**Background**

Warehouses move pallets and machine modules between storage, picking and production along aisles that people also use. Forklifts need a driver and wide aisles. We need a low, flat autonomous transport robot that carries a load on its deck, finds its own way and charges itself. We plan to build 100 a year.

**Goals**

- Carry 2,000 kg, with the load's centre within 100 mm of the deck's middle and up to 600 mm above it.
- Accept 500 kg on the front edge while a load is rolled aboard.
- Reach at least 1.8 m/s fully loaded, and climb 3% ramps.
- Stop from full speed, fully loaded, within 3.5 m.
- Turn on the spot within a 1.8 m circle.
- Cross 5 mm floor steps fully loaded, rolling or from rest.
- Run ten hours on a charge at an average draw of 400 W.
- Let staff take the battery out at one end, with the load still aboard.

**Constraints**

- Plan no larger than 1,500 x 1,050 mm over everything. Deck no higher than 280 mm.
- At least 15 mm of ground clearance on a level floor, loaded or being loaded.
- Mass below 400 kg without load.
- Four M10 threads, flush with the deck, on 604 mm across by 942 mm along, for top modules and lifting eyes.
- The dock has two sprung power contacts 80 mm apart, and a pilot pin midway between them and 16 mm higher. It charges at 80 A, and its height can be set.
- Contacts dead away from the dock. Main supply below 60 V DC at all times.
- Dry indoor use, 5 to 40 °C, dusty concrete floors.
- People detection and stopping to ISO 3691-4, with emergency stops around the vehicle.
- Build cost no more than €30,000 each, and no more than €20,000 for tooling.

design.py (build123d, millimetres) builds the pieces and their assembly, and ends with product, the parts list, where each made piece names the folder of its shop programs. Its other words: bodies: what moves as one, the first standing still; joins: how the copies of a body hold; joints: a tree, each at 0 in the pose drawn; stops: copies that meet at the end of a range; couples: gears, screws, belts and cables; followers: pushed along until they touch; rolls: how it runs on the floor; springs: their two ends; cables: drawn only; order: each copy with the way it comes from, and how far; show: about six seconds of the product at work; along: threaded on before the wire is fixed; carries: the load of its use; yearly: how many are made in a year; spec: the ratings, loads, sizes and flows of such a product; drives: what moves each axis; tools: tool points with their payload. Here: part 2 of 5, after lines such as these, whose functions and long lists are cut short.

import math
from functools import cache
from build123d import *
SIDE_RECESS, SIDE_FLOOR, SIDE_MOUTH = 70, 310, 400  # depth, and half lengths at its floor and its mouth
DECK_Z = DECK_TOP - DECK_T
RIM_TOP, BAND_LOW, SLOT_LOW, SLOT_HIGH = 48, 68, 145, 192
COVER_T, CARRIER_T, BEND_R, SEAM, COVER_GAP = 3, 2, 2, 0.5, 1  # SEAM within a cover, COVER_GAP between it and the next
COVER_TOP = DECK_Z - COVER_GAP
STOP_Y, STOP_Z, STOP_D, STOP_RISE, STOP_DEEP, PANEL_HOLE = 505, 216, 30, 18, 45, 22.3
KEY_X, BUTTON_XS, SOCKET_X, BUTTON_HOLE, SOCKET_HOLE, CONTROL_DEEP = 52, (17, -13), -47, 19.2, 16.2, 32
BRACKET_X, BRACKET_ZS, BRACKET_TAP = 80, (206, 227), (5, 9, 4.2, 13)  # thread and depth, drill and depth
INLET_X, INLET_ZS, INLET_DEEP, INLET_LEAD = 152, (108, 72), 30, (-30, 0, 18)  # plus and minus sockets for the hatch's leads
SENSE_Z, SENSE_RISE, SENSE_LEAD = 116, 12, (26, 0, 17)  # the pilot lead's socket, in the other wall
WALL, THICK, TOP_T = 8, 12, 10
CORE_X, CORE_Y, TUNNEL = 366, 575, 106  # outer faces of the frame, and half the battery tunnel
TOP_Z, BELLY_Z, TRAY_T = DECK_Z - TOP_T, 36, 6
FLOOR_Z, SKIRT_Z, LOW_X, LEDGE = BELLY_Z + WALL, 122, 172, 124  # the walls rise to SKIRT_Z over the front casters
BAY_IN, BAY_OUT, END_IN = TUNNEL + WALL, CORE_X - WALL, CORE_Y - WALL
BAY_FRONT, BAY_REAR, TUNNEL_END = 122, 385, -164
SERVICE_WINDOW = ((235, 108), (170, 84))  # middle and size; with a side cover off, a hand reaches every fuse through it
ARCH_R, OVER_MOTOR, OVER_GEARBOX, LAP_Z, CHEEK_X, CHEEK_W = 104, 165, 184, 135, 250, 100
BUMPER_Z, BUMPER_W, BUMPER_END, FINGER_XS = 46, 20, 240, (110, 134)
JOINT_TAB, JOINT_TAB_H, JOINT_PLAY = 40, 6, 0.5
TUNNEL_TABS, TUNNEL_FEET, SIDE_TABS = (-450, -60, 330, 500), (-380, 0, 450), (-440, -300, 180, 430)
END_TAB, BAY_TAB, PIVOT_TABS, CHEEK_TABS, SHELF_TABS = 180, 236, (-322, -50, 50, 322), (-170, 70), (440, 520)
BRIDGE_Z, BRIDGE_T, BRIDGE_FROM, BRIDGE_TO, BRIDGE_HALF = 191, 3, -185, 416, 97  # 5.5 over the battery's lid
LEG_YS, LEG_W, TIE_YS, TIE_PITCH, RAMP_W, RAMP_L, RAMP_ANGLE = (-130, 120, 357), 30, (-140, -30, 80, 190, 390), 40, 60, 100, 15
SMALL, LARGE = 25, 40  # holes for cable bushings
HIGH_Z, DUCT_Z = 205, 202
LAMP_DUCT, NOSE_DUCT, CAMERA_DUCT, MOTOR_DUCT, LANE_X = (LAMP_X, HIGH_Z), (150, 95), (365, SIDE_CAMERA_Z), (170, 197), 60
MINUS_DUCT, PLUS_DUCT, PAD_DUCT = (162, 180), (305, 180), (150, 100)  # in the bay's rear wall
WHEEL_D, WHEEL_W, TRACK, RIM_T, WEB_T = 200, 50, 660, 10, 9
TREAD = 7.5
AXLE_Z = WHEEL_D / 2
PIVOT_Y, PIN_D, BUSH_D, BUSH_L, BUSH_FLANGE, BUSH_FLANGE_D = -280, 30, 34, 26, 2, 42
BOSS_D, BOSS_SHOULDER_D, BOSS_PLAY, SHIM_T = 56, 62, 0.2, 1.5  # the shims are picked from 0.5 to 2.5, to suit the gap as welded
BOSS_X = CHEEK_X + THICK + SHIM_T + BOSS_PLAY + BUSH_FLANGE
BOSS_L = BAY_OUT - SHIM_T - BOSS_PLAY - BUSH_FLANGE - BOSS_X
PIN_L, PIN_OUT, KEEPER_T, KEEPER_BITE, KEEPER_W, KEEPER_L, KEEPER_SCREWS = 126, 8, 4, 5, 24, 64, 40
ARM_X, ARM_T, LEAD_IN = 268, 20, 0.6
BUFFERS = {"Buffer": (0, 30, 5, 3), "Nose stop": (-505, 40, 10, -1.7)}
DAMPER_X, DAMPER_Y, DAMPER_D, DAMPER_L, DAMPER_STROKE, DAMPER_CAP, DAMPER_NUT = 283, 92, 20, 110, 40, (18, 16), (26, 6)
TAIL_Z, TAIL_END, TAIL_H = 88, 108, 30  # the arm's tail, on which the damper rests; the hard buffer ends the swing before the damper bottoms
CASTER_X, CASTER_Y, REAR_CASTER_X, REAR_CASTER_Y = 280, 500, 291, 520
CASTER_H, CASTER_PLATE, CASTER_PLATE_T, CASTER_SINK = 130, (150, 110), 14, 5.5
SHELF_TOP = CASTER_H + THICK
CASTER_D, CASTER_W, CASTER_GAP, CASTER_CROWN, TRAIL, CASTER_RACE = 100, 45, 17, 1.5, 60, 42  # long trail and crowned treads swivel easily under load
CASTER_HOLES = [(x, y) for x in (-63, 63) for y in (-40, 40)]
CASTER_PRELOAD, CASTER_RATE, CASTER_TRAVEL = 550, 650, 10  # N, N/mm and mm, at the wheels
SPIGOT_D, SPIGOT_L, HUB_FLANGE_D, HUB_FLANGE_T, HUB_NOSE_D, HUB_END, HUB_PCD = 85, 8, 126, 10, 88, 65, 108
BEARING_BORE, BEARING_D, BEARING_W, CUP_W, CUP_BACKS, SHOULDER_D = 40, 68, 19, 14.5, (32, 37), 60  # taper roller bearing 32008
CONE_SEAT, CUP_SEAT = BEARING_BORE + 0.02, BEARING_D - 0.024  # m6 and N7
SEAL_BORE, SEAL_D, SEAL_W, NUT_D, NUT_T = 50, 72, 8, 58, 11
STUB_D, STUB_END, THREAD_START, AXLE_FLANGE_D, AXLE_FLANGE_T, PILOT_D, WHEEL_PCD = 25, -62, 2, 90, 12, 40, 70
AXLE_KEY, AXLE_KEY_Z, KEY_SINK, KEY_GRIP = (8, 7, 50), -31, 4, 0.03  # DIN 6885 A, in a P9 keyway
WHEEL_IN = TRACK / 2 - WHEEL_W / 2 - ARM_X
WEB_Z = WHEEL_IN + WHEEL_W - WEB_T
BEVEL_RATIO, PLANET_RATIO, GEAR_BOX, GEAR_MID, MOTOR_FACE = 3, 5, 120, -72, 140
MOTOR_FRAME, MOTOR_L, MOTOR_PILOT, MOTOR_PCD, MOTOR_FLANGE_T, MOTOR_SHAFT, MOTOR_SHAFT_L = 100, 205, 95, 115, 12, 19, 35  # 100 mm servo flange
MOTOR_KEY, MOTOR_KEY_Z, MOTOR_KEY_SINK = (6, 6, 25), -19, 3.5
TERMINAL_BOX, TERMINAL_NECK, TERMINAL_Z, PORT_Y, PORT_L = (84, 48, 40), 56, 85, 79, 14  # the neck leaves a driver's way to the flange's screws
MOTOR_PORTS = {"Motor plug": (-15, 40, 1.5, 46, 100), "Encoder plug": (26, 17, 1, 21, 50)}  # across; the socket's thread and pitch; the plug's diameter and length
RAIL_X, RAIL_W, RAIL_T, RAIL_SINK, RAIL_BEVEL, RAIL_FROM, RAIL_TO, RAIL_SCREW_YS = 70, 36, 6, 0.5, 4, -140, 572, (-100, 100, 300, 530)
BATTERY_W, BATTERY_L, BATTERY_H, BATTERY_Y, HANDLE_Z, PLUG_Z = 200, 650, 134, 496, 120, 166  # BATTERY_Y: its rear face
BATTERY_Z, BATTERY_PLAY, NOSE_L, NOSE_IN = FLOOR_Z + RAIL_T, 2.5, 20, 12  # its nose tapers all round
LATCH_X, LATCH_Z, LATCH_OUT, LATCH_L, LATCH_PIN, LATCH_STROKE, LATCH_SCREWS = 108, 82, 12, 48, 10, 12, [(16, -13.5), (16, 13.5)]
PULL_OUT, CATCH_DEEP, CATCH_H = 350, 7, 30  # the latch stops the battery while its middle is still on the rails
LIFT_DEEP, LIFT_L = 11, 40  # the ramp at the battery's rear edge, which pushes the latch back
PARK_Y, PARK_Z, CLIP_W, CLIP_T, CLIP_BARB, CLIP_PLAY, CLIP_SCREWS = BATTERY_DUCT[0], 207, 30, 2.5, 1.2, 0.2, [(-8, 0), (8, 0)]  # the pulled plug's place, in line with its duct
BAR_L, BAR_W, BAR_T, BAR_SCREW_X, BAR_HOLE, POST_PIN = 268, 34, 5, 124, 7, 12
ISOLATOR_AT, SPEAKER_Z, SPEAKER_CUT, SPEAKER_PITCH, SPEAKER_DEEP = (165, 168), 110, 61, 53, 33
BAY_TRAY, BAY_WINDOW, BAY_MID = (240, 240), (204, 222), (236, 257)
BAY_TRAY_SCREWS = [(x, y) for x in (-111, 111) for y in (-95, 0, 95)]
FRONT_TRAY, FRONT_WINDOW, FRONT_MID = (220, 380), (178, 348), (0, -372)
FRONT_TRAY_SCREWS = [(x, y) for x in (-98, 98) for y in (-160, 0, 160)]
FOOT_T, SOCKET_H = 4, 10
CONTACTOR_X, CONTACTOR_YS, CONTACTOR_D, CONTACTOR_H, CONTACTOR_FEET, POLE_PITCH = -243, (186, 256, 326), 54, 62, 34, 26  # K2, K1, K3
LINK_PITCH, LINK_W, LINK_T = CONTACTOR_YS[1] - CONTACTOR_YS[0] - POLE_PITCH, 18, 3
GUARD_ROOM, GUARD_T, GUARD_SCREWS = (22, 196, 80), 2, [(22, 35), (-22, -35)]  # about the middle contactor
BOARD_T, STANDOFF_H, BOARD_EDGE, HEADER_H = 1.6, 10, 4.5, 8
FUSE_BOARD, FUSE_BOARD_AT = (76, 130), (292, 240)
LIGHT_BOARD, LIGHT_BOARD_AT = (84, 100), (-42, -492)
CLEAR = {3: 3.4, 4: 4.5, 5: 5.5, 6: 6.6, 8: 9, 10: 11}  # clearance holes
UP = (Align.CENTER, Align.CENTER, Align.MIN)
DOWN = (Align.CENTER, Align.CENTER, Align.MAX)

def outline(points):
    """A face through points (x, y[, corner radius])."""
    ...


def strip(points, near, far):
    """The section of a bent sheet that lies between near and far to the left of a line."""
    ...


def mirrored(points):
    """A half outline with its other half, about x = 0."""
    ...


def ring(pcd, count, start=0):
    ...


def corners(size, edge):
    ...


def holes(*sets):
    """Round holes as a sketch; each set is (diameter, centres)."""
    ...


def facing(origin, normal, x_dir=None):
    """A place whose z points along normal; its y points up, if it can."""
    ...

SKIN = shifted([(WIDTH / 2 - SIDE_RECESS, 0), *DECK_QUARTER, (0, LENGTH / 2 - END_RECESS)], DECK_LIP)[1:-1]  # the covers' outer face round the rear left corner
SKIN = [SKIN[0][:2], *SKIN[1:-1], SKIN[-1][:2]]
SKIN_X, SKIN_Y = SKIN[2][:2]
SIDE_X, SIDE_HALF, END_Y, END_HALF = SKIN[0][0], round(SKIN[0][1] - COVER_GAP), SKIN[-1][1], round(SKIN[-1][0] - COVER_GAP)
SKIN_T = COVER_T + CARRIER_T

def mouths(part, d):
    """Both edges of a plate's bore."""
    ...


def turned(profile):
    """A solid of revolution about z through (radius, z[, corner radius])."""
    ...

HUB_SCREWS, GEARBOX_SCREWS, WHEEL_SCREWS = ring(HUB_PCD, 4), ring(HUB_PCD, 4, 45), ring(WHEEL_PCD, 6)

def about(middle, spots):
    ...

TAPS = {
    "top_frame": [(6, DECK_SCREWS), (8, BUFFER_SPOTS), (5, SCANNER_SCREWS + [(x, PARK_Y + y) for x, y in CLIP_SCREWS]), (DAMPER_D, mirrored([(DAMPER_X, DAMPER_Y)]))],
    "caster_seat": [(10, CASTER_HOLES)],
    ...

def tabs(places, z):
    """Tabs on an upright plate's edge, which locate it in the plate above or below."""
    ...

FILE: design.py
@cache
def make_side_plate():
    """The drive wheel comes off through its arch, and its rear end stands on the caster shelf."""
    low, (window_at, window) = BAY_REAR + WALL, SERVICE_WINDOW
    with BuildPart() as plate:
        with BuildSketch():
            add(outline([(ARCH_R, AXLE_Z), (ARCH_R, FLOOR_Z, 2), (low, FLOOR_Z), (low, SHELF_TOP, 8), (END_IN, SHELF_TOP), (END_IN, TOP_Z),
                         (-END_IN, TOP_Z), (-END_IN, SKIRT_Z), (-low - 5, SKIRT_Z, 15), (-BAY_REAR, FLOOR_Z), (-ARCH_R, FLOOR_Z, 2), (-ARCH_R, AXLE_Z)]))
            with Locations(window_at):
                RectangleRounded(*window, 25, mode=Mode.SUBTRACT)
            add(tabs(SIDE_TABS, TOP_Z))
            add(holes((2 * ARCH_R, [(0, AXLE_Z)]), (PIN_D, [(PIVOT_Y, AXLE_Z)]), (SMALL, [(STOP_Y, HIGH_Z), (-STOP_Y, HIGH_Z), CAMERA_DUCT]), *TAPS["side_plate"]), mode=Mode.SUBTRACT)
        extrude(amount=WALL)
        chamfer(mouths(plate, PIN_D), LEAD_IN)
    return plate.part


def end_wall(low, r):
    """The outer end of a front or rear wall, which rises to low over the caster."""
    return [(LOW_X, FLOOR_Z, 10), (LOW_X + 8, low, r), (CORE_X, low), (CORE_X, TOP_Z)]


@cache
def make_front_wall():
    with BuildPart() as wall:
        with BuildSketch():
            add(outline(mirrored(end_wall(SKIRT_Z, 15))))
            add(tabs((-END_TAB, END_TAB), TOP_Z))
            add(holes((SMALL, mirrored([LAMP_DUCT, NOSE_DUCT])), (SPEAKER_CUT, [(0, SPEAKER_Z)]), *TAPS["front_wall"]), mode=Mode.SUBTRACT)
        extrude(amount=WALL)
    return wall.part


def rear_wall(*openings):
    with BuildPart() as wall:
        with BuildSketch():
            add(outline([(TUNNEL, TOP_Z), (TUNNEL, FLOOR_Z), *end_wall(SHELF_TOP, 8)]))
            add(tabs([END_TAB], TOP_Z))
            add(holes(*openings, *TAPS["rear_wall"]), mode=Mode.SUBTRACT)
        extrude(amount=WALL)
    return wall.part


@cache
def make_rear_wall_left():
    return rear_wall((SOCKET_HOLE, [(INLET_X, SENSE_Z)]), *TAPS["latch"])


@cache
def make_rear_wall_right():
    return rear_wall((SMALL, [LAMP_DUCT]), (PANEL_HOLE, [ISOLATOR_AT, *[(INLET_X, z) for z in INLET_ZS]]))


@cache
def make_pivot_bulkhead():
    """A beam from pivot to pivot, over the motors and the computer. Its ends come down to the bosses, and brace the side plates against the wheels' side thrust."""
    knee = ARM_X + ARM_T + 10
    with BuildPart() as wall:
        with BuildSketch():
            add(outline(mirrored([(BAY_IN + 10, LAP_Z, 5), (BAY_IN + 30, OVER_MOTOR, 25), (knee, OVER_MOTOR, 10), (knee + 25, LAP_Z, 10), (BAY_OUT, LAP_Z), (BAY_OUT, TOP_Z)])))
            add(tabs(PIVOT_TABS, TOP_Z))
            add(holes((LARGE, mirrored([(LANE_X, DUCT_Z)]))), mode=Mode.SUBTRACT)
        extrude(amount=THICK)
    return wall.part


@cache
def make_battery_stop():
    """It closes the tunnel off from the control bay, and takes the battery's front buffers."""
    with BuildPart() as stop:
        with BuildSketch():
            with Locations((0, (FLOOR_Z + BRIDGE_Z) / 2)):
                Rectangle(2 * TUNNEL - JOINT_PLAY, BRIDGE_Z - FLOOR_Z)
            add(tabs([0], FLOOR_Z))
            add(tabs([0], BRIDGE_Z))
        extrude(amount=WALL)
    return stop.part


def bay_wall(*openings):
    with BuildPart() as wall:
        with BuildSketch():
            Polygon((BAY_IN, FLOOR_Z), (BAY_OUT, FLOOR_Z), (BAY_OUT, TOP_Z), (BAY_IN, TOP_Z), align=None)
            add(tabs([BAY_TAB], TOP_Z))
            add(holes(*openings), mode=Mode.SUBTRACT)
        extrude(amount=WALL)
    return wall.part


@cache
def make_bay_front_wall():
    return bay_wall((SMALL, [MOTOR_DUCT]), *TAPS["bay_front_wall"])


@cache
def make_bay_rear_wall():
    return bay_wall((SMALL, [MINUS_DUCT, PLUS_DUCT]), (LARGE, [PAD_DUCT]), *TAPS["bay_rear_wall"])


@cache
def make_pivot_cheek():
    """Drawn about the pivot. It runs on over the gearbox to the bay, and so bridges the wheel's arch and backs the rear buffer."""
    half, end = CHEEK_W / 2, BAY_FRONT - PIVOT_Y
    with BuildPart() as cheek:
        with BuildSketch():
            add(outline([(-half, TOP_Z), (10 - half, AXLE_Z - 40, 35), (half - 10, AXLE_Z - 40, 35), (half, OVER_GEARBOX, 25), (end, OVER_GEARBOX), (end, TOP_Z)]))
            add(tabs([y - PIVOT_Y for y in CHEEK_TABS], TOP_Z))
            with Locations((0, TOP_Z)):
                Rectangle(THICK + JOINT_PLAY, 2 * (TOP_Z - OVER_MOTOR), mode=Mode.SUBTRACT)
            add(holes((PIN_D, [(0, AXLE_Z)])), mode=Mode.SUBTRACT)
        extrude(amount=THICK)
        chamfer(mouths(cheek, PIN_D), LEAD_IN)
    return cheek.part


@cache
def make_caster_shelf():
    """Drawn about the caster's axis. The side plate and the rear wall stand on it, and its tabs lie in the tunnel wall; its corners are clipped to clear the walls' welds."""
    front, rear, clip, notch = BAY_REAR + WALL, END_IN - 2 * JOINT_PLAY, 10, LOW_X + 20
    plan = [(BAY_IN, front + clip), (BAY_IN + clip, front), (BAY_OUT - 2 * clip, front), (BAY_OUT - clip, front + clip), (CORE_X, front + clip), (CORE_X, CORE_Y), (notch, CORE_Y), (notch, rear), (BAY_IN + clip, rear), (BAY_IN, rear - clip)]
    middle = (REAR_CASTER_X, REAR_CASTER_Y)
    with BuildPart() as shelf:
        with BuildSketch():
            add(outline(about(middle, plan)))
            with Locations(*about(middle, [(BAY_IN, y) for y in SHELF_TABS])):
                Rectangle(2 * JOINT_TAB_H, JOINT_TAB)
            add(holes(*TAPS["caster_seat"]), mode=Mode.SUBTRACT)
        extrude(amount=THICK)
    return shelf.part


@cache
def make_bumper_rail():
    """It runs round a caster just behind the covers, and takes a kick at them into the frame."""
    inset, (near, far) = SKIN_T + COVER_GAP, FINGER_XS
    x, y, r, side, end = SKIN_X - inset, SKIN_Y - inset, SKIN[2][2] - inset, SIDE_X - inset, END_Y - inset
    floor, mouth, web = SIDE_FLOOR + inset, SIDE_MOUTH + inset, CORE_Y + 15
    outer = [(CORE_X, ARCH_R), (side, ARCH_R), (side, floor), (x, mouth, 10), (x, y, r), (BUMPER_END, y, 10), (LOW_X - 12, web, 5), (far, web, 5), (far, end), (near, end), (near, CORE_Y)]
    inner = [(LOW_X - 6, CORE_Y), (BUMPER_END + 10, y - BUMPER_W, 10), (x - BUMPER_W, y - BUMPER_W, r - BUMPER_W), (x - BUMPER_W, mouth + 7, 10), (CORE_X, floor + BUMPER_W)]
    with BuildPart() as rail:
        with BuildSketch():
            add(outline(outer + inner))
        extrude(amount=WALL)
    return rail.part


@cache
def make_panel_bracket():
    """It hangs from the top frame over the tunnel's mouth; the service panel is screwed to its rear edge."""
    face, low, root = END_Y - SKIN_T, SLOT_HIGH + 6, CORE_Y - 20
    with BuildPart() as bracket:
        with BuildSketch():
            add(outline([(root, TOP_Z), (root, TOP_Z - 10), (CORE_Y + 10, low, 10), (face, low), (face, COVER_TOP - 1), (CORE_Y, COVER_TOP - 1), (CORE_Y, TOP_Z)]))
        extrude(amount=THICK)
        with Locations(*[facing((face, z, THICK / 2), (1, 0, 0)) for z in BRACKET_ZS]):
            for d, deep in (BRACKET_TAP[:2], BRACKET_TAP[2:]):
                Cylinder(d / 2, deep, align=DOWN, mode=Mode.SUBTRACT)
    return bracket.part


@cache
def make_cable_bridge():
    """A roof between the battery and the harness. Its legs reach up to the top frame, which sets its height, and its ramp leads the battery's nose under it."""
    half, high, bend, slope = TUNNEL - JOINT_PLAY, TOP_Z - BRIDGE_Z, 2 * BRIDGE_T, math.radians(RAMP_ANGLE)
    knee = BRIDGE_TO + 4
    with BuildPart() as bridge:
        with BuildSketch():
            with Locations((0, (BRIDGE_FROM + BRIDGE_TO) / 2)):
                RectangleRounded(2 * BRIDGE_HALF, BRIDGE_TO - BRIDGE_FROM, 8)
        extrude(amount=BRIDGE_T)
        with BuildSketch(*[Plane.XZ.offset(-y) for y in LEG_YS]):
            add(strip([(-half, high), (-half, 0, bend), (half, 0, bend), (half, high)], 0, BRIDGE_T))
        extrude(amount=LEG_W / 2, both=True)
        with BuildSketch(Plane.YZ):
            add(strip([(BRIDGE_TO, 0), (knee, 0, bend), (knee + RAMP_L * math.cos(slope), RAMP_L * math.sin(slope))], 0, BRIDGE_T))
        extrude(amount=RAMP_W / 2, both=True)
        with BuildSketch():
            with Locations(*[(s * LANE_X, y) for s in (1, -1) for y in TIE_YS]):  # for cable ties
                with GridLocations(TIE_PITCH, 0, 2, 1):
                    Circle(3)
            with Locations((0, TUNNEL_END - WALL / 2)):
                Rectangle(JOINT_TAB + JOINT_PLAY, WALL + JOINT_PLAY)
        extrude(amount=BRIDGE_T, mode=Mode.SUBTRACT)
    return bridge.part


def tray(size, screws, taps):
    """A belly plate that carries its electrics and spreads their heat."""
    with BuildPart() as plate:
        with BuildSketch():
            RectangleRounded(*size, 8)
            add(holes(*taps), mode=Mode.SUBTRACT)
        extrude(amount=TRAY_T)
        with Locations(*[facing((x, y, 0), (0, 0, -1)) for x, y in screws]):
            CounterSinkHole(CLEAR[5] / 2, 1.12 * 5, counter_sink_angle=90)
    return plate.part


@cache
def make_supply_tray():
    return tray(BAY_TRAY, BAY_TRAY_SCREWS, TAPS["supply_tray"])


@cache
def make_power_tray():
    return tray(BAY_TRAY, BAY_TRAY_SCREWS, TAPS["power_tray"])


@cache
def make_control_tray():
    return tray(FRONT_TRAY, FRONT_TRAY_SCREWS, TAPS["control_tray"])


@cache
def make_battery_rail():
    with BuildPart() as rail:
        with BuildSketch():
            with Locations((0, (RAIL_FROM + RAIL_TO) / 2)):
                RectangleRounded(RAIL_W, RAIL_TO - RAIL_FROM, 8)
        extrude(amount=RAIL_T)
        with BuildSketch(Plane.YZ):  # lead-in
            Polygon((RAIL_TO - RAIL_BEVEL, RAIL_T), (RAIL_TO, RAIL_T - RAIL_BEVEL), (RAIL_TO, RAIL_T), align=None)
        extrude(amount=RAIL_W, both=True, mode=Mode.SUBTRACT)
        with Locations(*[(0, y, RAIL_T) for y in RAIL_SCREW_YS]):
            CounterSinkHole(CLEAR[5] / 2, 1.12 * 5 + RAIL_SINK, counter_sink_angle=90)  # the heads lie under the sliding face
    return rail.part


@cache
def make_retaining_bar():
    """It takes the pins on the battery's handle posts, and finds its place on them before its screws are tightened."""
    with BuildPart() as bar:
        with BuildSketch():
            RectangleRounded(BAR_L, BAR_W, 6)
            add(holes((BAR_HOLE, ring(2 * BAR_SCREW_X, 2)), (POST_PIN + 0.4, ring(2 * RAIL_X, 2))), mode=Mode.SUBTRACT)
        extrude(amount=BAR_T)
    return bar.part


@cache
def make_contactor_link():
    with BuildPart() as link:
        with BuildSketch():
            SlotCenterToCenter(LINK_PITCH, LINK_W, rotation=90)
            add(holes((CLEAR[6], ring(LINK_PITCH, 2, 90))), mode=Mode.SUBTRACT)
        extrude(amount=LINK_T)
    return link.part


# Where a lead leaves the guard: its pole, counted from the front, the side, and its diameter.
GUARD_LEADS = [(0, -1, 8), (3, -1, 8), (5, 1, 8), (0, 1, 3), (1, 1, 3), (3, 1, 3)]
POLE_YS = [y + k * POLE_PITCH / 2 for y in CONTACTOR_YS for k in (-1, 1)]


@cache
def make_contactor_guard():
    """A hood over the contactors' studs and links. It lifts off over the leads, whose slots are narrower than a finger."""
    (wide, long, high), middle = GUARD_ROOM, CONTACTOR_YS[1]
    with BuildPart() as guard:
        with BuildSketch():
            RectangleRounded(wide + 2 * GUARD_T, long + 2 * GUARD_T, GUARD_T + 1)
        extrude(amount=high + GUARD_T)
        with BuildSketch():
            for x, y in GUARD_SCREWS:
                SlotCenterPoint((x / 2, y), (x, y), 12)
            add(holes((CLEAR[4], GUARD_SCREWS)), mode=Mode.SUBTRACT)
        extrude(amount=FOOT_T)
        with BuildSketch():
            RectangleRounded(wide, long, 1)
        extrude(amount=high, mode=Mode.SUBTRACT)
        with Locations(*[(0, y - middle) for y in CONTACTOR_YS]):
            Box(2 * wide, CONTACTOR_D - 3, CONTACTOR_H - 1, align=UP, mode=Mode.SUBTRACT)
        for pole, side, d in GUARD_LEADS:
            with Locations((side * wide / 2, POLE_YS[pole] - middle)):
                Box(3 * GUARD_T, d + 2, high - 1, align=UP, mode=Mode.SUBTRACT)
    return guard.part


@cache
def make_plug_clip():
    """It hangs from the top frame, over the battery's way. The pulled plug is pushed up between its legs; z = 0 is the plug's middle."""
    inner, half, top = (PLUG_W - 1) / 2 + CLIP_PLAY, PLUG_H / 2 + CLIP_PLAY, TOP_Z - PARK_Z
    tip, outer = BRIDGE_Z - PARK_Z, inner + CLIP_T
    with BuildPart() as clip:
        with BuildSketch(Plane.YZ):
            add(outline(mirrored([(outer, top), (outer, tip), (inner + 0.5, tip), (inner - CLIP_BARB, -half - CLIP_BARB), (inner, -half), (inner, half, 0.6)])))
        extrude(amount=CLIP_W / 2, both=True)
        with Locations(*[facing((x, y, half), (0, 0, -1)) for x, y in CLIP_SCREWS]):
            CounterSinkHole(CLEAR[5] / 2, 1.12 * 5, counter_sink_angle=90)
    return clip.part


def circuit_board(size):
    with BuildPart() as board:
        with BuildSketch():
            Rectangle(*size)
            add(holes((3.2, corners(size, BOARD_EDGE))), mode=Mode.SUBTRACT)
        extrude(amount=BOARD_T)
    return board.part


@cache
def make_distribution_board():
    return circuit_board(FUSE_BOARD)


@cache
def make_light_board():
    return circuit_board(LIGHT_BOARD)


# ================================================================ bogie and drive wheel
def horn(y, d, high, degrees):
    """The height of the arm under a stop, such that they meet at the end of the swing."""
    swing = math.radians(abs(degrees))
    return round(AXLE_Z + (TOP_Z - high - AXLE_Z) * math.cos(swing) - (abs(y - PIVOT_Y) + d / 2) * math.sin(swing), 1)


@cache
def make_bogie_arm():
    """Drawn flat: x along the robot, y the height above the floor."""
    (rear, back), (front, nose) = [(stop[0], horn(*stop)) for stop in BUFFERS.values()]
    pad, end = SHELF_TOP, HUB_FLANGE_D / 2 + 3
    with BuildPart() as arm:
        with BuildSketch():
            add(outline([(end - 30, AXLE_Z - end, 60), (TAIL_END, TAIL_Z - TAIL_H, 10), (TAIL_END, TAIL_Z, 3), (end, TAIL_Z, 10), (end, AXLE_Z + 40, 40), (rear + 28, back, 8), (rear - 28, back, 8),
                         (rear - 85, AXLE_Z + 48, 50), (PIVOT_Y - 40, AXLE_Z + 48, 60), (front + 110, nose - 14, 60), (front + 25, nose, 8), (front - 25, nose, 4), (front - 25, pad),
                         (-CASTER_Y + 70, pad, 15), (PIVOT_Y - 35, AXLE_Z - 48, 60), (-end, AXLE_Z - end, 200)]))
            add(tabs([-CASTER_Y], pad))
            add(holes((SPIGOT_D, [(0, AXLE_Z)]), (BOSS_D + 0.3, [(PIVOT_Y, AXLE_Z)]), (CLEAR[8], [(x, AXLE_Z + z) for x, z in GEARBOX_SCREWS]), *TAPS["bogie_arm"]), mode=Mode.SUBTRACT)
        extrude(amount=ARM_T)
        chamfer(mouths(arm, SPIGOT_D), LEAD_IN)
    return arm.part


BOSS_SEAT = ARM_X + ARM_T - BOSS_X
BOSS_OUTSIDE = [(BOSS_D / 2 - 1, 0), (BOSS_D / 2, 1), (BOSS_D / 2, BOSS_SEAT), (BOSS_SHOULDER_D / 2, BOSS_SEAT), (BOSS_SHOULDER_D / 2, BOSS_L - 1), (BOSS_SHOULDER_D / 2 - 1, BOSS_L)]


@cache
def make_pivot_boss():
    """Its shoulder stops on the arm's outer face."""
    r = BUSH_D / 2
    with BuildPart() as boss:
        with BuildSketch(Plane.XZ):
            Polygon(*BOSS_OUTSIDE, (r + 1, BOSS_L), (r, BOSS_L - 1), (r, 1), (r + 1, 0), align=None)
        revolve(axis=Axis.Z)
    return boss.part


@cache
def make_caster_pad():
    with BuildPart() as pad:
        with BuildSketch():
            RectangleRounded(*CASTER_PLATE, 10)
            with Locations((ARM_X + ARM_T / 2 - CASTER_X, 0)):  # for the arm's tab
                Rectangle(ARM_T + JOINT_PLAY, JOINT_TAB + JOINT_PLAY, mode=Mode.SUBTRACT)
            add(holes(*TAPS["caster_seat"]), mode=Mode.SUBTRACT)
        extrude(amount=THICK)
    return pad.part


PIN_FIT = PIN_D - 0.04  # f7 in the bushes and cheeks
KEEPER_SLOT = (PIN_D / 2 - KEEPER_BITE - 0.1, -PIN_OUT - 0.1, KEEPER_T + 0.3)  # its floor, its inner flank, its width
PULLER = (8, 16, 6.8, 21)  # thread and depth, drill and depth


@cache
def make_pivot_pin():
    """z = 0 is its outer end, which has a thread for a puller."""
    floor, flank, wide = KEEPER_SLOT
    with BuildPart() as pin:
        Cylinder(PIN_FIT / 2, PIN_L, align=DOWN)
        chamfer(pin.edges().filter_by(GeomType.CIRCLE), 1)
        with Locations((floor, 0, flank)):
            Box(PIN_D, PIN_D, wide, align=(Align.MIN, Align.CENTER, Align.MIN), mode=Mode.SUBTRACT)
        for d, deep in (PULLER[:2], PULLER[2:]):
            Cylinder(d / 2, deep, align=DOWN, mode=Mode.SUBTRACT)
    return pin.part


@cache
def make_pin_keeper():
    with BuildPart() as keeper:
        with BuildSketch():
            RectangleRounded(KEEPER_W, KEEPER_L, 4)
            add(holes((CLEAR[6], ring(KEEPER_SCREWS, 2, 90))), mode=Mode.SUBTRACT)
        extrude(amount=KEEPER_T)
    return keeper.part


HUB_START, HUB_FACE, SEAL_Z = ARM_T - SPIGOT_L, ARM_T + HUB_FLANGE_T, HUB_END - SEAL_W
SPIGOT_FIT = SPIGOT_D - 0.03
HUB_OUTSIDE = [(SPIGOT_FIT / 2 - 1, HUB_START), (SPIGOT_FIT / 2, HUB_START + 1), (SPIGOT_FIT / 2, ARM_T), (HUB_FLANGE_D / 2 - 1, ARM_T), (HUB_FLANGE_D / 2, ARM_T + 1),
               (HUB_FLANGE_D / 2, HUB_FACE - 1), (HUB_FLANGE_D / 2 - 1, HUB_FACE), (HUB_NOSE_D / 2, HUB_FACE), (HUB_NOSE_D / 2, HUB_END - 1), (HUB_NOSE_D / 2 - 1, HUB_END)]
HUB_INSIDE = [(SEAL_D / 2 + 0.5, HUB_END), (SEAL_D / 2, HUB_END - 1), (SEAL_D / 2, SEAL_Z), (BEARING_D / 2 + 0.5, SEAL_Z), (CUP_SEAT / 2, SEAL_Z - 1), (CUP_SEAT / 2, CUP_BACKS[1]), (SHOULDER_D / 2, CUP_BACKS[1]),
              (SHOULDER_D / 2, CUP_BACKS[0]), (CUP_SEAT / 2, CUP_BACKS[0]), (CUP_SEAT / 2, HUB_START + 1), (BEARING_D / 2 + 0.5, HUB_START)]


@cache
def make_hub_housing():
    with BuildPart() as housing:
        with BuildSketch(Plane.XZ):
            Polygon(*HUB_OUTSIDE, *HUB_INSIDE, align=None)
        revolve(axis=Axis.Z)
        extrude(holes((CLEAR[8], HUB_SCREWS + GEARBOX_SCREWS)), amount=HUB_END, mode=Mode.SUBTRACT)
    return housing.part


NUT_FACE, AXLE_SHOULDER, AXLE_FLANGE_Z, AXLE_END = CUP_BACKS[0] - BEARING_W, CUP_BACKS[1] + BEARING_W, WEB_Z - AXLE_FLANGE_T, WEB_Z + WEB_T - 1
STUB_FIT, PILOT_FIT, RELIEF_D, RELIEF_W, CENTRE = STUB_D - 0.02, PILOT_D - 0.03, 37.6, 3, 4

AXLE_PROFILE = [(0, STUB_END), (STUB_FIT / 2 - 1, STUB_END), (STUB_FIT / 2, STUB_END + 1), (STUB_FIT / 2, THREAD_START, 1), (BEARING_BORE / 2 - 1, THREAD_START), (BEARING_BORE / 2, THREAD_START + 1),
                (BEARING_BORE / 2, NUT_FACE), (RELIEF_D / 2, NUT_FACE), (RELIEF_D / 2, NUT_FACE + RELIEF_W), (CONE_SEAT / 2, NUT_FACE + RELIEF_W), (CONE_SEAT / 2, AXLE_SHOULDER),
                (SEAL_BORE / 2 - 1, AXLE_SHOULDER), (SEAL_BORE / 2, AXLE_SHOULDER + 2), (SEAL_BORE / 2, AXLE_FLANGE_Z), (AXLE_FLANGE_D / 2 - 1, AXLE_FLANGE_Z), (AXLE_FLANGE_D / 2, AXLE_FLANGE_Z + 1),
                (AXLE_FLANGE_D / 2, WEB_Z - 1), (AXLE_FLANGE_D / 2 - 1, WEB_Z), (PILOT_FIT / 2, WEB_Z), (PILOT_FIT / 2, AXLE_END - 1), (PILOT_FIT / 2 - 1, AXLE_END), (0, AXLE_END)]


def keyway(shaft, sink, z):
    """Where a key lies on a shaft along z: its length along the shaft, on the +x side."""
    return Location(Plane((shaft / 2 - sink, 0, z), x_dir=(0, 0, 1), z_dir=(1, 0, 0)))


@cache
def make_axle():
    with BuildPart() as axle:
        with BuildSketch(Plane.XZ):
            add(outline(AXLE_PROFILE))
        revolve(axis=Axis.Z)
        with Locations(Pos(0, 0, STUB_END), Pos(0, 0, AXLE_END) * Rot(180, 0, 0)):  # centres for grinding
            Cone(CENTRE * math.tan(math.radians(30)), 0, CENTRE, align=UP, mode=Mode.SUBTRACT)
        with BuildSketch(Plane(keyway(STUB_D, KEY_SINK, AXLE_KEY_Z))):
            SlotOverall(AXLE_KEY[2], AXLE_KEY[0] - KEY_GRIP)
        extrude(amount=AXLE_KEY[1], mode=Mode.SUBTRACT)
        extrude(holes((8, WHEEL_SCREWS)), amount=AXLE_END, mode=Mode.SUBTRACT)
    return axle.part


CORE_R, WHEEL_OUT = WHEEL_D / 2 - TREAD, WHEEL_IN + WHEEL_W
CORE_PROFILE = [(PILOT_D / 2, WEB_Z + 1), (PILOT_D / 2 + 1, WEB_Z), (CORE_R - RIM_T, WEB_Z, 4), (CORE_R - RIM_T, WHEEL_IN + 1), (CORE_R - RIM_T + 1, WHEEL_IN), (CORE_R, WHEEL_IN),
                (CORE_R, WHEEL_OUT), (PILOT_D / 2, WHEEL_OUT)]


@cache
def make_wheel_core():
    with BuildPart() as core:
        with BuildSketch(Plane.XZ):
            add(outline(CORE_PROFILE))
        revolve(axis=Axis.Z)
        extrude(holes((CLEAR[8], WHEEL_SCREWS)), amount=WHEEL_OUT, mode=Mode.SUBTRACT)
    return core.part


@cache
def make_tyre():
    """Moulded on the core's knurled rim, which a pin in the pilot bore holds true; its tread is crowned from the mould's parting."""
    r = WHEEL_D / 2
    with BuildPart() as tyre:
        with BuildSketch(Plane.XZ):
            add(outline([(CORE_R, WHEEL_IN), (r - 0.6, WHEEL_IN, 3), (r, WHEEL_IN + WHEEL_W / 2), (r - 0.6, WHEEL_OUT, 3), (CORE_R, WHEEL_OUT)]))
        revolve(axis=Axis.Z)
    return tyre.part


# ================================================================ bought: bearings, gearbox, motor, caster
CUP_RACE, CONE_RACE = (28.3, 31.8), (22.6, 25.2)  # radii of a 32008's raceways at their two ends


@cache
def make_bearing_cup():
    with BuildPart() as cup:
        add(turned([(CUP_RACE[0], 0), (BEARING_D / 2, 0, 1), (BEARING_D / 2, CUP_W), (CUP_RACE[1], CUP_W)]))
    return cup.part


@cache
def make_bearing_cone():
    """With its rollers, drawn as a ring."""
    with BuildPart() as cone:
        add(turned([(BEARING_BORE / 2, 0), (CONE_RACE[0] + 1, 0), (CONE_RACE[0] + 1, 2), (CUP_RACE[0] - 0.04 + 2 / CUP_W * (CUP_RACE[1] - CUP_RACE[0]), 2), (CUP_RACE[1] - 0.04, CUP_W), (CONE_RACE[1] + 2, CUP_W + 1),
                    (CONE_RACE[1] + 2, BEARING_W), (BEARING_BORE / 2, BEARING_W, 1)]))
    return cone.part


@cache
def make_shaft_seal():
    r, out = SEAL_BORE / 2, SEAL_D / 2 + 0.1  # its rubber case is oversize
    with BuildPart() as seal:
        add(turned([(r, 0.4), (r + 2, 0), (out - 0.7, 0), (out, 0.8), (out, SEAL_W), (out - 3, SEAL_W), (out - 3, 2.2), (r + 3, 2.2), (r + 3, SEAL_W - 0.5), (r + 1.8, SEAL_W - 0.5), (r, 5.7), (r + 1.6, 2), (r, 0.9)]))
    return seal.part


@cache
def make_axle_nut():
    with BuildPart() as nut:
        add(turned([(BEARING_BORE / 2, 0), (NUT_D / 2 - 4, 0), (NUT_D / 2, 2), (NUT_D / 2, NUT_T), (BEARING_BORE / 2, NUT_T)]))
        with PolarLocations(NUT_D / 2, 4):
            Box(5, 6, NUT_T, align=UP, mode=Mode.SUBTRACT)
    return nut.part


@cache
def make_key(wide, high, long):
    with BuildPart() as key:
        with BuildSketch():
            SlotOverall(long, wide)
        extrude(amount=high)
    return key.part


@cache
def make_pivot_bush():
    out = BUSH_D / 2 + 0.02  # oversize for an H7 seat
    with BuildPart() as bush:
        add(turned([(PIN_D / 2, BUSH_FLANGE - BUSH_L), (out - 0.4, BUSH_FLANGE - BUSH_L), (out, BUSH_FLANGE - BUSH_L + 1), (out, 0), (BUSH_FLANGE_D / 2, 0), (BUSH_FLANGE_D / 2, BUSH_FLANGE), (PIN_D / 2, BUSH_FLANGE, 1.5)]))
    return bush.part


@cache
def make_washer(bore, across, thick):
    with BuildPart() as washer:
        Cylinder(across / 2, thick, align=UP)
        Cylinder(bore / 2, thick, align=UP, mode=Mode.SUBTRACT)
    return washer.part


@cache
def make_buffer(name):
    _, d, high, _ = BUFFERS[name]
    with BuildPart() as buffer:
        Cylinder(d / 2, high, align=UP)
        Cylinder(4, TOP_T - 1, align=DOWN)
    return buffer.part


DAMPER_Z, DAMPER_ROD, DAMPER_BORE, DAMPER_GUIDE, PISTON_T = DECK_Z - 1 - DAMPER_L, 6, 13, 20, 8  # DAMPER_Z: its body's lower end
DAMPER_IN = DAMPER_Z - TAIL_Z - DAMPER_CAP[1]  # how far its rod can still go in


@cache
def make_damper_body():
    """z = 0 is the end at which the rod comes out; its oil and return spring are left out"""
    r, rod, bore, floor = DAMPER_D / 2, DAMPER_ROD / 2 + 0.03, DAMPER_BORE / 2 + 0.03, DAMPER_GUIDE + PISTON_T + DAMPER_STROKE
    with BuildPart() as body:
        add(turned([(rod, 0), (r - 1, 0), (r, 1), (r, DAMPER_L - 1), (r - 1, DAMPER_L), (0, DAMPER_L), (0, floor), (bore, floor), (bore, DAMPER_GUIDE), (rod, DAMPER_GUIDE)]))
        with BuildSketch(Plane.XY.offset(DAMPER_L)):
            RegularPolygon(4, 6, major_radius=False)
        extrude(amount=-6, mode=Mode.SUBTRACT)
    return body.part


@cache
def make_damper_rod():
    """It only rests on the arm's tail, so the drive wheel drops freely, and the frame comes back slowly."""
    (cap, high), rod, piston = DAMPER_CAP, DAMPER_ROD / 2, DAMPER_GUIDE + DAMPER_STROKE - DAMPER_IN
    with BuildPart() as plunger:
        add(turned([(0, -DAMPER_IN - high), (cap / 2, -DAMPER_IN - high, 5), (cap / 2, -DAMPER_IN), (rod, -DAMPER_IN), (rod, piston), (DAMPER_BORE / 2, piston), (DAMPER_BORE / 2, piston + PISTON_T), (0, piston + PISTON_T)]))
    return plunger.part


INPUT = Location(Plane((0, 0, GEAR_MID), x_dir=(0, 1, 0), z_dir=(1, 0, 0)))  # the gearbox's input axis, from where the bevel cones meet
CROWN, SUN_R, PLANET_Z, SUN_COLLAR, SUN_Z = (34, 51), 10, (85, 100), 118, MOTOR_FACE - MOTOR_SHAFT_L
RING_R = SUN_R * (PLANET_RATIO - 1)


@cache
def make_gearbox_housing():
    """z is the output axis, z = 0 the face on the arm; the input lies along +x."""
    with BuildPart() as housing:
        with Locations((0, 0, GEAR_MID)):
            Box(GEAR_BOX, GEAR_BOX, GEAR_BOX)
        fillet(housing.edges().filter_by(Axis.Z), 14)
        Cylinder(HUB_FLANGE_D / 2, -GEAR_MID - GEAR_BOX / 2, align=DOWN)
        add(turned([(33, 0), (SPIGOT_FIT / 2, 0), (SPIGOT_FIT / 2, 3), (SPIGOT_FIT / 2 - 1, 4), (33, 4)]))
        with Locations(INPUT):
            Cylinder(48, MOTOR_FACE, align=UP)
        with BuildSketch(Plane(INPUT).offset(MOTOR_FACE)):
            RectangleRounded(MOTOR_FRAME, MOTOR_FRAME, 6)
        extrude(amount=-18)
        add(turned([(0, 5), (22.55, 5), (22.55, -22), (54, -22), (54, -114), (22.55, -114), (22.55, -129), (0, -129)]), mode=Mode.SUBTRACT)
        with Locations(INPUT):
            add(turned([(0, 30), (20, 30), (20, 56), (10.05, 56), (10.05, 77), (RING_R + 0.1, 77), (RING_R + 0.1, PLANET_Z[1] + 4), (17.05, PLANET_Z[1] + 4), (17.05, SUN_COLLAR), (34, SUN_COLLAR), (34, MOTOR_FACE - 4),
                        (MOTOR_PILOT / 2, MOTOR_FACE - 4), (MOTOR_PILOT / 2, MOTOR_FACE), (0, MOTOR_FACE)]), mode=Mode.SUBTRACT)
        extrude(holes((8, GEARBOX_SCREWS)), amount=-14, mode=Mode.SUBTRACT)
        extrude(INPUT * Pos(0, 0, MOTOR_FACE) * holes((8, ring(MOTOR_PCD, 4, 45))), amount=-18, mode=Mode.SUBTRACT)
    return housing.part


@cache
def make_gearbox_output():
    """The hollow shaft with its crown wheel, drawn as its pitch cone."""
    (a, b), r = CROWN, 22.5
    with BuildPart() as shaft:
        add(turned([(STUB_D / 2, -128.9), (r, -128.9), (r, GEAR_MID + 18), (a, GEAR_MID + 18), (a, GEAR_MID + a / BEVEL_RATIO), (b, GEAR_MID + b / BEVEL_RATIO), (b, GEAR_MID + 28), (r + 5, GEAR_MID + 32), (r + 5, -22.1), (r, -22.1), (r, 0),
                    (STUB_D / 2 + 1, 0), (STUB_D / 2, -1)]))
        with Locations((STUB_D / 2, 0, 0)):
            Box(2 * (AXLE_KEY[1] - KEY_SINK + 0.3), AXLE_KEY[0], 300, mode=Mode.SUBTRACT)
    return shaft.part


@cache
def make_gearbox_carrier():
    """The bevel pinion, its shaft and the carrier with three planets, drawn at their pitch sizes."""
    a, b = CROWN
    with BuildPart() as planets:
        add(turned([(0, a), (a / BEVEL_RATIO - 0.2, a), (b / BEVEL_RATIO - 0.2, b), (13, 55.9), (10, 55.9), (10, 77.1), (RING_R - 3, 77.1), (RING_R - 3, PLANET_Z[0] - 1), (0, PLANET_Z[0] - 1)]))
        with Locations(*[(x, y, PLANET_Z[0] - 1) for x, y in ring(RING_R + SUN_R, 3)]):
            Cylinder((RING_R - SUN_R) / 2, PLANET_Z[1] - PLANET_Z[0] + 1, align=UP)
    return planets.part


@cache
def make_gearbox_sun():
    with BuildPart() as sun:
        add(turned([(0, PLANET_Z[0]), (SUN_R - 0.2, PLANET_Z[0]), (SUN_R - 0.2, PLANET_Z[1] + 1), (20, PLANET_Z[1] + 1), (20, PLANET_Z[1] + 3.9), (17, PLANET_Z[1] + 3.9), (17, SUN_COLLAR + 0.1), (22, SUN_COLLAR + 0.1),
                    (22, MOTOR_FACE - 5), (MOTOR_SHAFT / 2, MOTOR_FACE - 5), (MOTOR_SHAFT / 2, SUN_Z - 0.5), (0, SUN_Z - 0.5)]))
        with Locations((MOTOR_SHAFT / 2, 0, SUN_Z)):
            Box(2 * (MOTOR_KEY[1] - MOTOR_KEY_SINK + 0.3), MOTOR_KEY[0], MOTOR_SHAFT_L, align=UP, mode=Mode.SUBTRACT)
    return sun.part


MOTOR_BORE, MOTOR_BEARING, MOTOR_BEARING_ZS, STACK, BRAKE_Z, ENCODER_Z = 45, (10, 23.5, 14), (2, 128), (34, 112), 146, 182


@cache
def make_motor_housing():
    """z = 0 is the flange; the shaft points to -z, and so do the sockets, which lie on +y."""
    _, race, wide = MOTOR_BEARING
    front, rear = MOTOR_BEARING_ZS
    with BuildPart() as housing:
        with BuildSketch():
            RectangleRounded(MOTOR_FRAME, MOTOR_FRAME, 6)
            add(holes((CLEAR[8], ring(MOTOR_PCD, 4, 45))), mode=Mode.SUBTRACT)
        extrude(amount=MOTOR_FLANGE_T)
        with BuildSketch():
            RegularPolygon(MOTOR_FRAME / 2 - 1, 8, major_radius=False, rotation=22.5)
        extrude(amount=MOTOR_L)
        Cylinder(MOTOR_PILOT / 2 - 0.015, 3, align=DOWN)
        with Locations((0, PORT_Y, TERMINAL_Z)):
            Box(*TERMINAL_BOX, align=UP)
            Box(TERMINAL_NECK, PORT_Y - MOTOR_BORE, TERMINAL_BOX[2], align=(Align.CENTER, Align.MAX, Align.MIN))
        for x, d, *_ in MOTOR_PORTS.values():
            with Locations((x, PORT_Y, TERMINAL_Z)):
                Cylinder(d / 2, PORT_L, align=DOWN)
        add(turned([(0, -3), (11, -3), (11, front), (race, front), (race, front + wide + 2), (MOTOR_BORE, front + wide + 2), (MOTOR_BORE, rear - 2), (race, rear - 2), (race, rear + wide), (11, rear + wide), (11, BRAKE_Z),
                    (MOTOR_BORE, BRAKE_Z), (MOTOR_BORE, MOTOR_L - 3), (0, MOTOR_L - 3)]), mode=Mode.SUBTRACT)
    return housing.part


PLUG_THREAD = PORT_L - 2


@cache
def make_round_plug(name):
    """z = 0 is the face of its socket, which its coupling nut grips."""
    _, d, _, across, long = MOTOR_PORTS[name]
    r, end = across / 2, long - PLUG_THREAD
    with BuildPart() as plug:
        add(turned([(0, 0), (d / 2, 0), (d / 2, -PLUG_THREAD), (r, -PLUG_THREAD), (r, long / 6), (r - 2, long / 6), (r - 2, end - long / 5), (r / 2, end), (0, end)]))
    return plug.part


@cache
def make_motor_stator():
    a, b = STACK
    with BuildPart() as stator:
        add(turned([(26, a), (29, a), (29, a - 12, 4), (42, a - 12, 4), (42, a), (MOTOR_BORE, a), (MOTOR_BORE, b), (42, b), (42, b + 12, 4), (29, b + 12, 4), (29, b), (26, b)]))
    return stator.part


@cache
def make_motor_rotor():
    (bore, _, wide), (front, rear), r = MOTOR_BEARING, MOTOR_BEARING_ZS, MOTOR_SHAFT / 2 - 0.005
    with BuildPart() as rotor:
        add(turned([(0, -MOTOR_SHAFT_L), (r - 1, -MOTOR_SHAFT_L), (r, 1 - MOTOR_SHAFT_L), (r, 0), (bore - 0.02, 0), (bore - 0.02, front + wide), (13, front + wide), (13, STACK[0]), (25.3, STACK[0]), (25.3, STACK[1]), (13, STACK[1]),
                    (13, rear), (bore - 0.02, rear), (bore - 0.02, BRAKE_Z), (7, BRAKE_Z), (7, ENCODER_Z + 10), (0, ENCODER_Z + 10)]))
        with BuildSketch(Plane(keyway(MOTOR_SHAFT, MOTOR_KEY_SINK, MOTOR_KEY_Z))):
            SlotOverall(MOTOR_KEY[2], MOTOR_KEY[0] - KEY_GRIP)
        extrude(amount=MOTOR_KEY[1], mode=Mode.SUBTRACT)
    return rotor.part


@cache
def make_motor_bearing():
    bore, race, wide = MOTOR_BEARING
    with BuildPart() as bearing:
        add(turned([(bore, 0), (14, 0), (14, 1), (20, 1), (20, 0), (race, 0), (race, wide), (20, wide), (20, wide - 1), (14, wide - 1), (14, wide), (bore, wide)]))
    return bearing.part


@cache
def make_brake_coil():
    """Magnet body and spring-loaded armature; the disc runs between it and the motor's end shield."""
    with BuildPart() as coil:
        add(turned([(39, BRAKE_Z), (MOTOR_BORE, BRAKE_Z), (MOTOR_BORE, ENCODER_Z - 2), (14, ENCODER_Z - 2), (14, BRAKE_Z + 6.4), (39, BRAKE_Z + 6.4)]))
    return coil.part


@cache
def make_brake_disc():
    with BuildPart() as disc:
        add(turned([(7, BRAKE_Z + 0.2), (38, BRAKE_Z + 0.2), (38, BRAKE_Z + 6.2), (12, BRAKE_Z + 6.2), (12, BRAKE_Z + 18), (7, BRAKE_Z + 18)]))
    return disc.part


@cache
def make_encoder_reader():
    with BuildPart() as reader:
        add(turned([(21, ENCODER_Z - 2), (28, ENCODER_Z - 2), (28, ENCODER_Z + 16), (0, ENCODER_Z + 16), (0, ENCODER_Z + 11), (21, ENCODER_Z + 11)]))
    return reader.part


@cache
def make_encoder_disc():
    with BuildPart() as disc:
        add(turned([(7, ENCODER_Z), (11, ENCODER_Z), (11, ENCODER_Z + 8), (20, ENCODER_Z + 8), (20, ENCODER_Z + 10), (7, ENCODER_Z + 10)]))
    return disc.part


RACE_Z, RACE_BALL, CASTER_AXLE, CASTER_CORE_R = CASTER_H - CASTER_PLATE_T - 1, 4, 10, 40
CASTER_RIM = [(CASTER_CORE_R + rib, CASTER_W * k / 3) for rib, k in ((0, 0), (0, 1), (2, 1), (2, 2), (0, 2), (0, 3))]  # its rib keys the tread


RACE_D, RACE_LOW, KINGPIN_ZS = 2 * CASTER_RACE + 20, RACE_Z - 12, {False: 96, True: 104}  # the fork's disc; the kingpin's end in a plain and a sprung caster
LINK_AT, LINK_PIN, LINK_BOSS, LINK_HALF, CHEEK_T, RIB_Z = (-8, 43), 16, 26, 24, 10, 92  # the sprung caster's link: its pivot lies ahead of the wheels
SPRING_Z, SPRING_D, SPRING_BORE, SPRING_YS, SPRING_SET, SEAT_T = 80, 42, 12, (-57, -13), 0.4, 8
LINK_SWING = round(math.degrees(math.asin(CASTER_TRAVEL / (TRAIL - LINK_AT[0]))), 1)
WEB_HALF, CASTER_HUB = CASTER_GAP / 2 - 0.2, facing((0, TRAIL, CASTER_D / 2), (1, 0, 0))


@cache
def make_caster_plate(sprung):
    """With the upper race and the kingpin; z = 0 is the floor. Over sprung wheels its screws' heads are sunk."""
    low = KINGPIN_ZS[sprung]
    with BuildPart() as plate:
        with BuildSketch(Plane.XY.offset(CASTER_H)):
            RectangleRounded(*CASTER_PLATE, 10)
            add(holes((CLEAR[10], CASTER_HOLES)), mode=Mode.SUBTRACT)
        extrude(amount=-CASTER_PLATE_T)
        if sprung:
            with Locations(*[facing((x, y, CASTER_H - CASTER_PLATE_T), (0, 0, -1)) for x, y in CASTER_HOLES]):
                CounterBoreHole(CLEAR[10] / 2, 9, CASTER_SINK)
        add(turned([(0, low), (9, low), (9, low + 6), (7, low + 6), (7, CASTER_H), (0, CASTER_H)]))
        with Locations((0, 0, RACE_Z)):
            Torus(CASTER_RACE, RACE_BALL + 0.03, mode=Mode.SUBTRACT)
    return plate.part


@cache
def make_caster_balls():
    """The thrust race's balls, drawn as a ring."""
    with BuildPart() as balls:
        with Locations((0, 0, RACE_Z)):
            Torus(CASTER_RACE, RACE_BALL)
    return balls.part


def caster_axle():
    reach = CASTER_GAP / 2 + CASTER_W
    return CASTER_HUB * turned([(0, -reach), (14, -reach), (14, 4 - reach), (CASTER_AXLE, 4 - reach), (CASTER_AXLE, reach - 4), (14, reach - 4), (14, reach), (0, reach)])


def swivel_room(sprung):
    """What a fork leaves free for the kingpin and the balls."""
    low = KINGPIN_ZS[sprung]
    with BuildPart(mode=Mode.PRIVATE) as room:
        add(turned([(0, low - 0.5), (9.5, low - 0.5), (9.5, low + 6.1), (7.05, low + 6.1), (7.05, CASTER_H), (0, CASTER_H)]))
        with Locations((0, 0, RACE_Z)):
            Torus(CASTER_RACE, RACE_BALL + 0.03)
    return room.part


@cache
def make_caster_fork():
    r = CASTER_D / 2
    with BuildPart() as fork:
        with Locations((0, 0, RACE_LOW)):
            Cylinder(RACE_D / 2, RACE_Z - 1 - RACE_LOW, align=UP)
        with BuildSketch(Plane.YZ):
            add(outline([(-30, RACE_Z - 6), (-30, 90, 10), (TRAIL - 20, r - 20, 18), (TRAIL + 22, r - 20, 18), (TRAIL + 22, r + 20, 20), (CASTER_RACE + 6, RACE_Z - 6)]))
        extrude(amount=WEB_HALF, both=True)
        add(caster_axle())
        add(swivel_room(False), mode=Mode.SUBTRACT)
    return fork.part


def swung(y, z, degrees):
    """A point of the sprung caster, turned about its link's pivot."""
    arm = Vector(y - LINK_AT[0], z - LINK_AT[1]).rotate(Axis.Z, degrees)
    return LINK_AT[0] + arm.X, LINK_AT[1] + arm.Y


RIB_YS = (SPRING_YS[1] + SEAT_T, CASTER_RACE + 6)


@cache
def make_sprung_fork():
    """Its cheeks carry the link's pin and the spring's seat. The rib under its disc ends the link's swing both ways."""
    (y, z), front, r, top = LINK_AT, SPRING_YS[0] - CHEEK_T, LINK_BOSS / 2, RACE_LOW + 6
    with BuildPart() as fork:
        with Locations((0, 0, RACE_LOW)):
            Cylinder(RACE_D / 2, RACE_Z - 1 - RACE_LOW, align=UP)
        with BuildSketch(Plane.YZ):  # room for the wheels as they rise
            with Locations(swung(TRAIL, CASTER_D / 2, LINK_SWING)):
                Circle(CASTER_D / 2 + 1)
        extrude(amount=RACE_D, both=True, mode=Mode.SUBTRACT)
        with BuildSketch(Plane.YZ):
            add(outline([(front, top, 4), (front, z + r, 8), (y - r, z - r, r - 1), (y + r, z - r, r - 1), (y + r, top)]))
        extrude(amount=LINK_HALF + CHEEK_T, both=True)
        with Locations((0, SPRING_YS[0], RACE_LOW)):
            Box(2 * LINK_HALF, RACE_D, RACE_LOW, align=(Align.CENTER, Align.MIN, Align.MAX), mode=Mode.SUBTRACT)
        with BuildSketch(Plane.YZ):
            Polygon(*[(RIB_YS[k], high) for k, high in ((0, RIB_Z), (1, RIB_Z), (1, top), (0, top))], align=None)
        extrude(amount=WEB_HALF, both=True)
        with Locations(facing((0, y, z), (1, 0, 0))):
            Cylinder(LINK_PIN / 2, 2 * LINK_HALF)
        with Locations(facing((0, SPRING_YS[0], SPRING_Z), (0, 1, 0))):
            Cylinder(SPRING_BORE / 2, 14, align=UP)
        add(swivel_room(True), mode=Mode.SUBTRACT)
    return fork.part


@cache
def make_caster_link():
    """A bell crank: as its wheels rise, its seat presses the spring forward."""
    (y, z), r, low = LINK_AT, CASTER_D / 2, LINK_AT[1] - LINK_BOSS / 2
    near, far = [swung(end, RIB_Z, -LINK_SWING) for end in RIB_YS]
    with BuildPart() as link:
        with BuildSketch(Plane.YZ):
            add(outline([(y, low), (TRAIL + 22, low, 18), (TRAIL + 22, r + 16, 15), far, near, (y, near[1])]))
        extrude(amount=WEB_HALF, both=True)
        with Locations(facing((0, SPRING_YS[1], SPRING_Z), (0, 1, 0))):
            Cylinder(SPRING_D / 2, SEAT_T, align=UP)
        with Locations(facing((0, y, z), (1, 0, 0))):
            Cylinder(LINK_BOSS / 2, 2 * LINK_HALF - 0.2)
            Cylinder(LINK_PIN / 2 + 0.03, 2 * LINK_HALF, mode=Mode.SUBTRACT)
        add(caster_axle())
    return link.part


@cache
def make_caster_wheel():
    r = CASTER_CORE_R
    with BuildPart() as wheel:
        add(turned([(CASTER_AXLE + 0.03, 0), *CASTER_RIM, (r - 5, CASTER_W), (r - 7, CASTER_W - 12), (24, CASTER_W - 12), (22, CASTER_W - 4.2), (CASTER_AXLE + 0.03, CASTER_W - 4.2)]))
    return wheel.part


@cache
def make_caster_tyre():
    r = CASTER_D / 2
    with BuildPart() as tyre:
        with BuildSketch(Plane.XZ) as section:
            with BuildLine():
                ThreePointArc((r - CASTER_CROWN, 0), (r, CASTER_W / 2), (r - CASTER_CROWN, CASTER_W))
                Polyline((r - CASTER_CROWN, 0), *CASTER_RIM, (r - CASTER_CROWN, CASTER_W))
            make_face()
            fillet(section.vertices().group_by(Axis.X)[-1], 3)
        revolve(axis=Axis.Z)
    return tyre.part


# ================================================================ bought: battery and electrics
PLUG_X, PLUG_W, PLUG_H, PLUG_END = 45, 30, 24, -80
CASE_T, LID_W, LID_L, CELLS, CELL_W, CELL_T, CELL_H = 1.5, 177, BATTERY_L - NOSE_L, 16, 170, 36, 128


def pack_body(inset):
    """The battery's box with its tapered nose, that far inside its skin."""
    nose, shoulder = inset - BATTERY_L, NOSE_L - BATTERY_L
    section = lambda low, high: [(low, -inset), (low, shoulder), (low + NOSE_IN, nose), (high - NOSE_IN, nose), (high, shoulder), (high, -inset)]
    with BuildPart(mode=Mode.PRIVATE) as body:
        with BuildSketch():
            Polygon(*section(inset - BATTERY_W / 2, BATTERY_W / 2 - inset), align=None)
        extrude(amount=BATTERY_H)
        with BuildSketch(Plane.ZY):
            Polygon(*section(inset, BATTERY_H - inset), align=None)
        extrude(amount=BATTERY_W, both=True, mode=Mode.INTERSECT)
    return body.part


@cache
def make_battery_case():
    """The origin is the middle of its rear lower edge."""
    reach, handle, side, guide = CORE_Y - BATTERY_Y, HANDLE_Z - BATTERY_Z, BATTERY_W / 2, TUNNEL - BATTERY_PLAY
    catch = CORE_Y + LATCH_OUT - LATCH_PIN / 2 - PULL_OUT - BATTERY_Y
    with BuildPart() as case:
        add(pack_body(0))
        with BuildSketch(Plane.XY.offset(BATTERY_H)):  # top rails, which guide it between the tunnel walls
            Polygon(*mirrored([(side, -LID_L), (guide, 40 - LID_L), (guide, 0)]), align=None)
        extrude(amount=-20)
        add(pack_body(CASE_T), mode=Mode.SUBTRACT)
        with Locations((0, -LID_L / 2, BATTERY_H)):
            Box(CELL_W + 2, LID_L - 6, CASE_T, align=DOWN, mode=Mode.SUBTRACT)
        for wall, mode in ((CASE_T, Mode.ADD), (0, Mode.SUBTRACT)):  # the latch's pocket, square ahead and ramped behind, and the ramp at the rear edge
            with BuildSketch(Plane.XY.offset(LATCH_Z - BATTERY_Z)):
                Polygon((side, catch - wall), (side, catch + 45 + 4 * wall), (side - CATCH_DEEP - wall, catch + 20), (side - CATCH_DEEP - wall, catch - wall), align=None)
                Polygon((side, -LIFT_L - 4 * wall), (side, 0), (side - LIFT_DEEP - wall, 0), align=None)
            extrude(amount=CATCH_H / 2 + wall, both=True, mode=mode)
        for s in (1, -1):  # handle posts, and front buffers of rubber that the retaining bar presses on the battery stop
            with Locations(facing((s * RAIL_X, 0, handle), (0, 1, 0))):
                Cylinder(11, reach, align=UP)
                add(turned([(0, reach), (POST_PIN / 2, reach), (POST_PIN / 2, reach + BAR_T), (POST_PIN / 2 - 2, reach + BAR_T + 2), (0, reach + BAR_T + 2)]))
            with Locations(facing((s * RAIL_X, -BATTERY_L, BATTERY_H / 2), (0, -1, 0))):
                Cylinder(15, BATTERY_Y - BATTERY_L - TUNNEL_END, align=UP)
        with Locations(facing((0, reach - 22, handle), (1, 0, 0))):
            Cylinder(9, 2 * RAIL_X)
        with Locations((PLUG_X, PLUG_W / 2 + 1, PLUG_Z - BATTERY_Z)):  # socket for power and data
            Box(50, PLUG_W + 2, PLUG_H + 2)
        with Locations((PLUG_X - 25, PLUG_W / 2, PLUG_Z - BATTERY_Z)):
            Box(40, PLUG_W - 6, PLUG_H - 6, mode=Mode.SUBTRACT)
    return case.part


@cache
def make_battery_lid():
    with BuildPart() as lid:
        Box(LID_W, LID_L, CASE_T, align=UP)
    return lid.part


@cache
def make_battery_cells():
    """Sixteen prismatic cells on their sides, pressed into one block and linked in series."""
    with BuildPart() as block:
        Box(CELL_W - 4, CELLS * CELL_T - 2, CELL_H - 2, align=UP)
        with GridLocations(0, CELL_T, 1, CELLS):
            Box(CELL_W, CELL_T - 1, CELL_H, align=UP)
        with Locations(*[(CELL_W / 2, (k - CELLS / 2) * CELL_T, 25 if k % 2 else CELL_H - 25) for k in range(1, CELLS)]):
            Box(10, CELL_T + 16, 18)
    return block.part


@cache
def make_battery_manager():
    with BuildPart() as manager:
        Box(160, 30, 110, align=UP)
    return manager.part


@cache
def make_battery_plug():
    with BuildPart() as plug:
        with Locations(((PLUG_END - 25) / 2, 0, 0)):
            Box(-PLUG_END - 25, PLUG_W - 1, PLUG_H)
        with Locations((-20, 0, 0)):
            Box(28, PLUG_W - 6, PLUG_H - 5.96)  # its sprung contacts grip
    return plug.part


LATCH_AXIS, LATCH_COLLAR = facing((0, 0, LATCH_OUT), (1, 0, 0)), (27, 31)
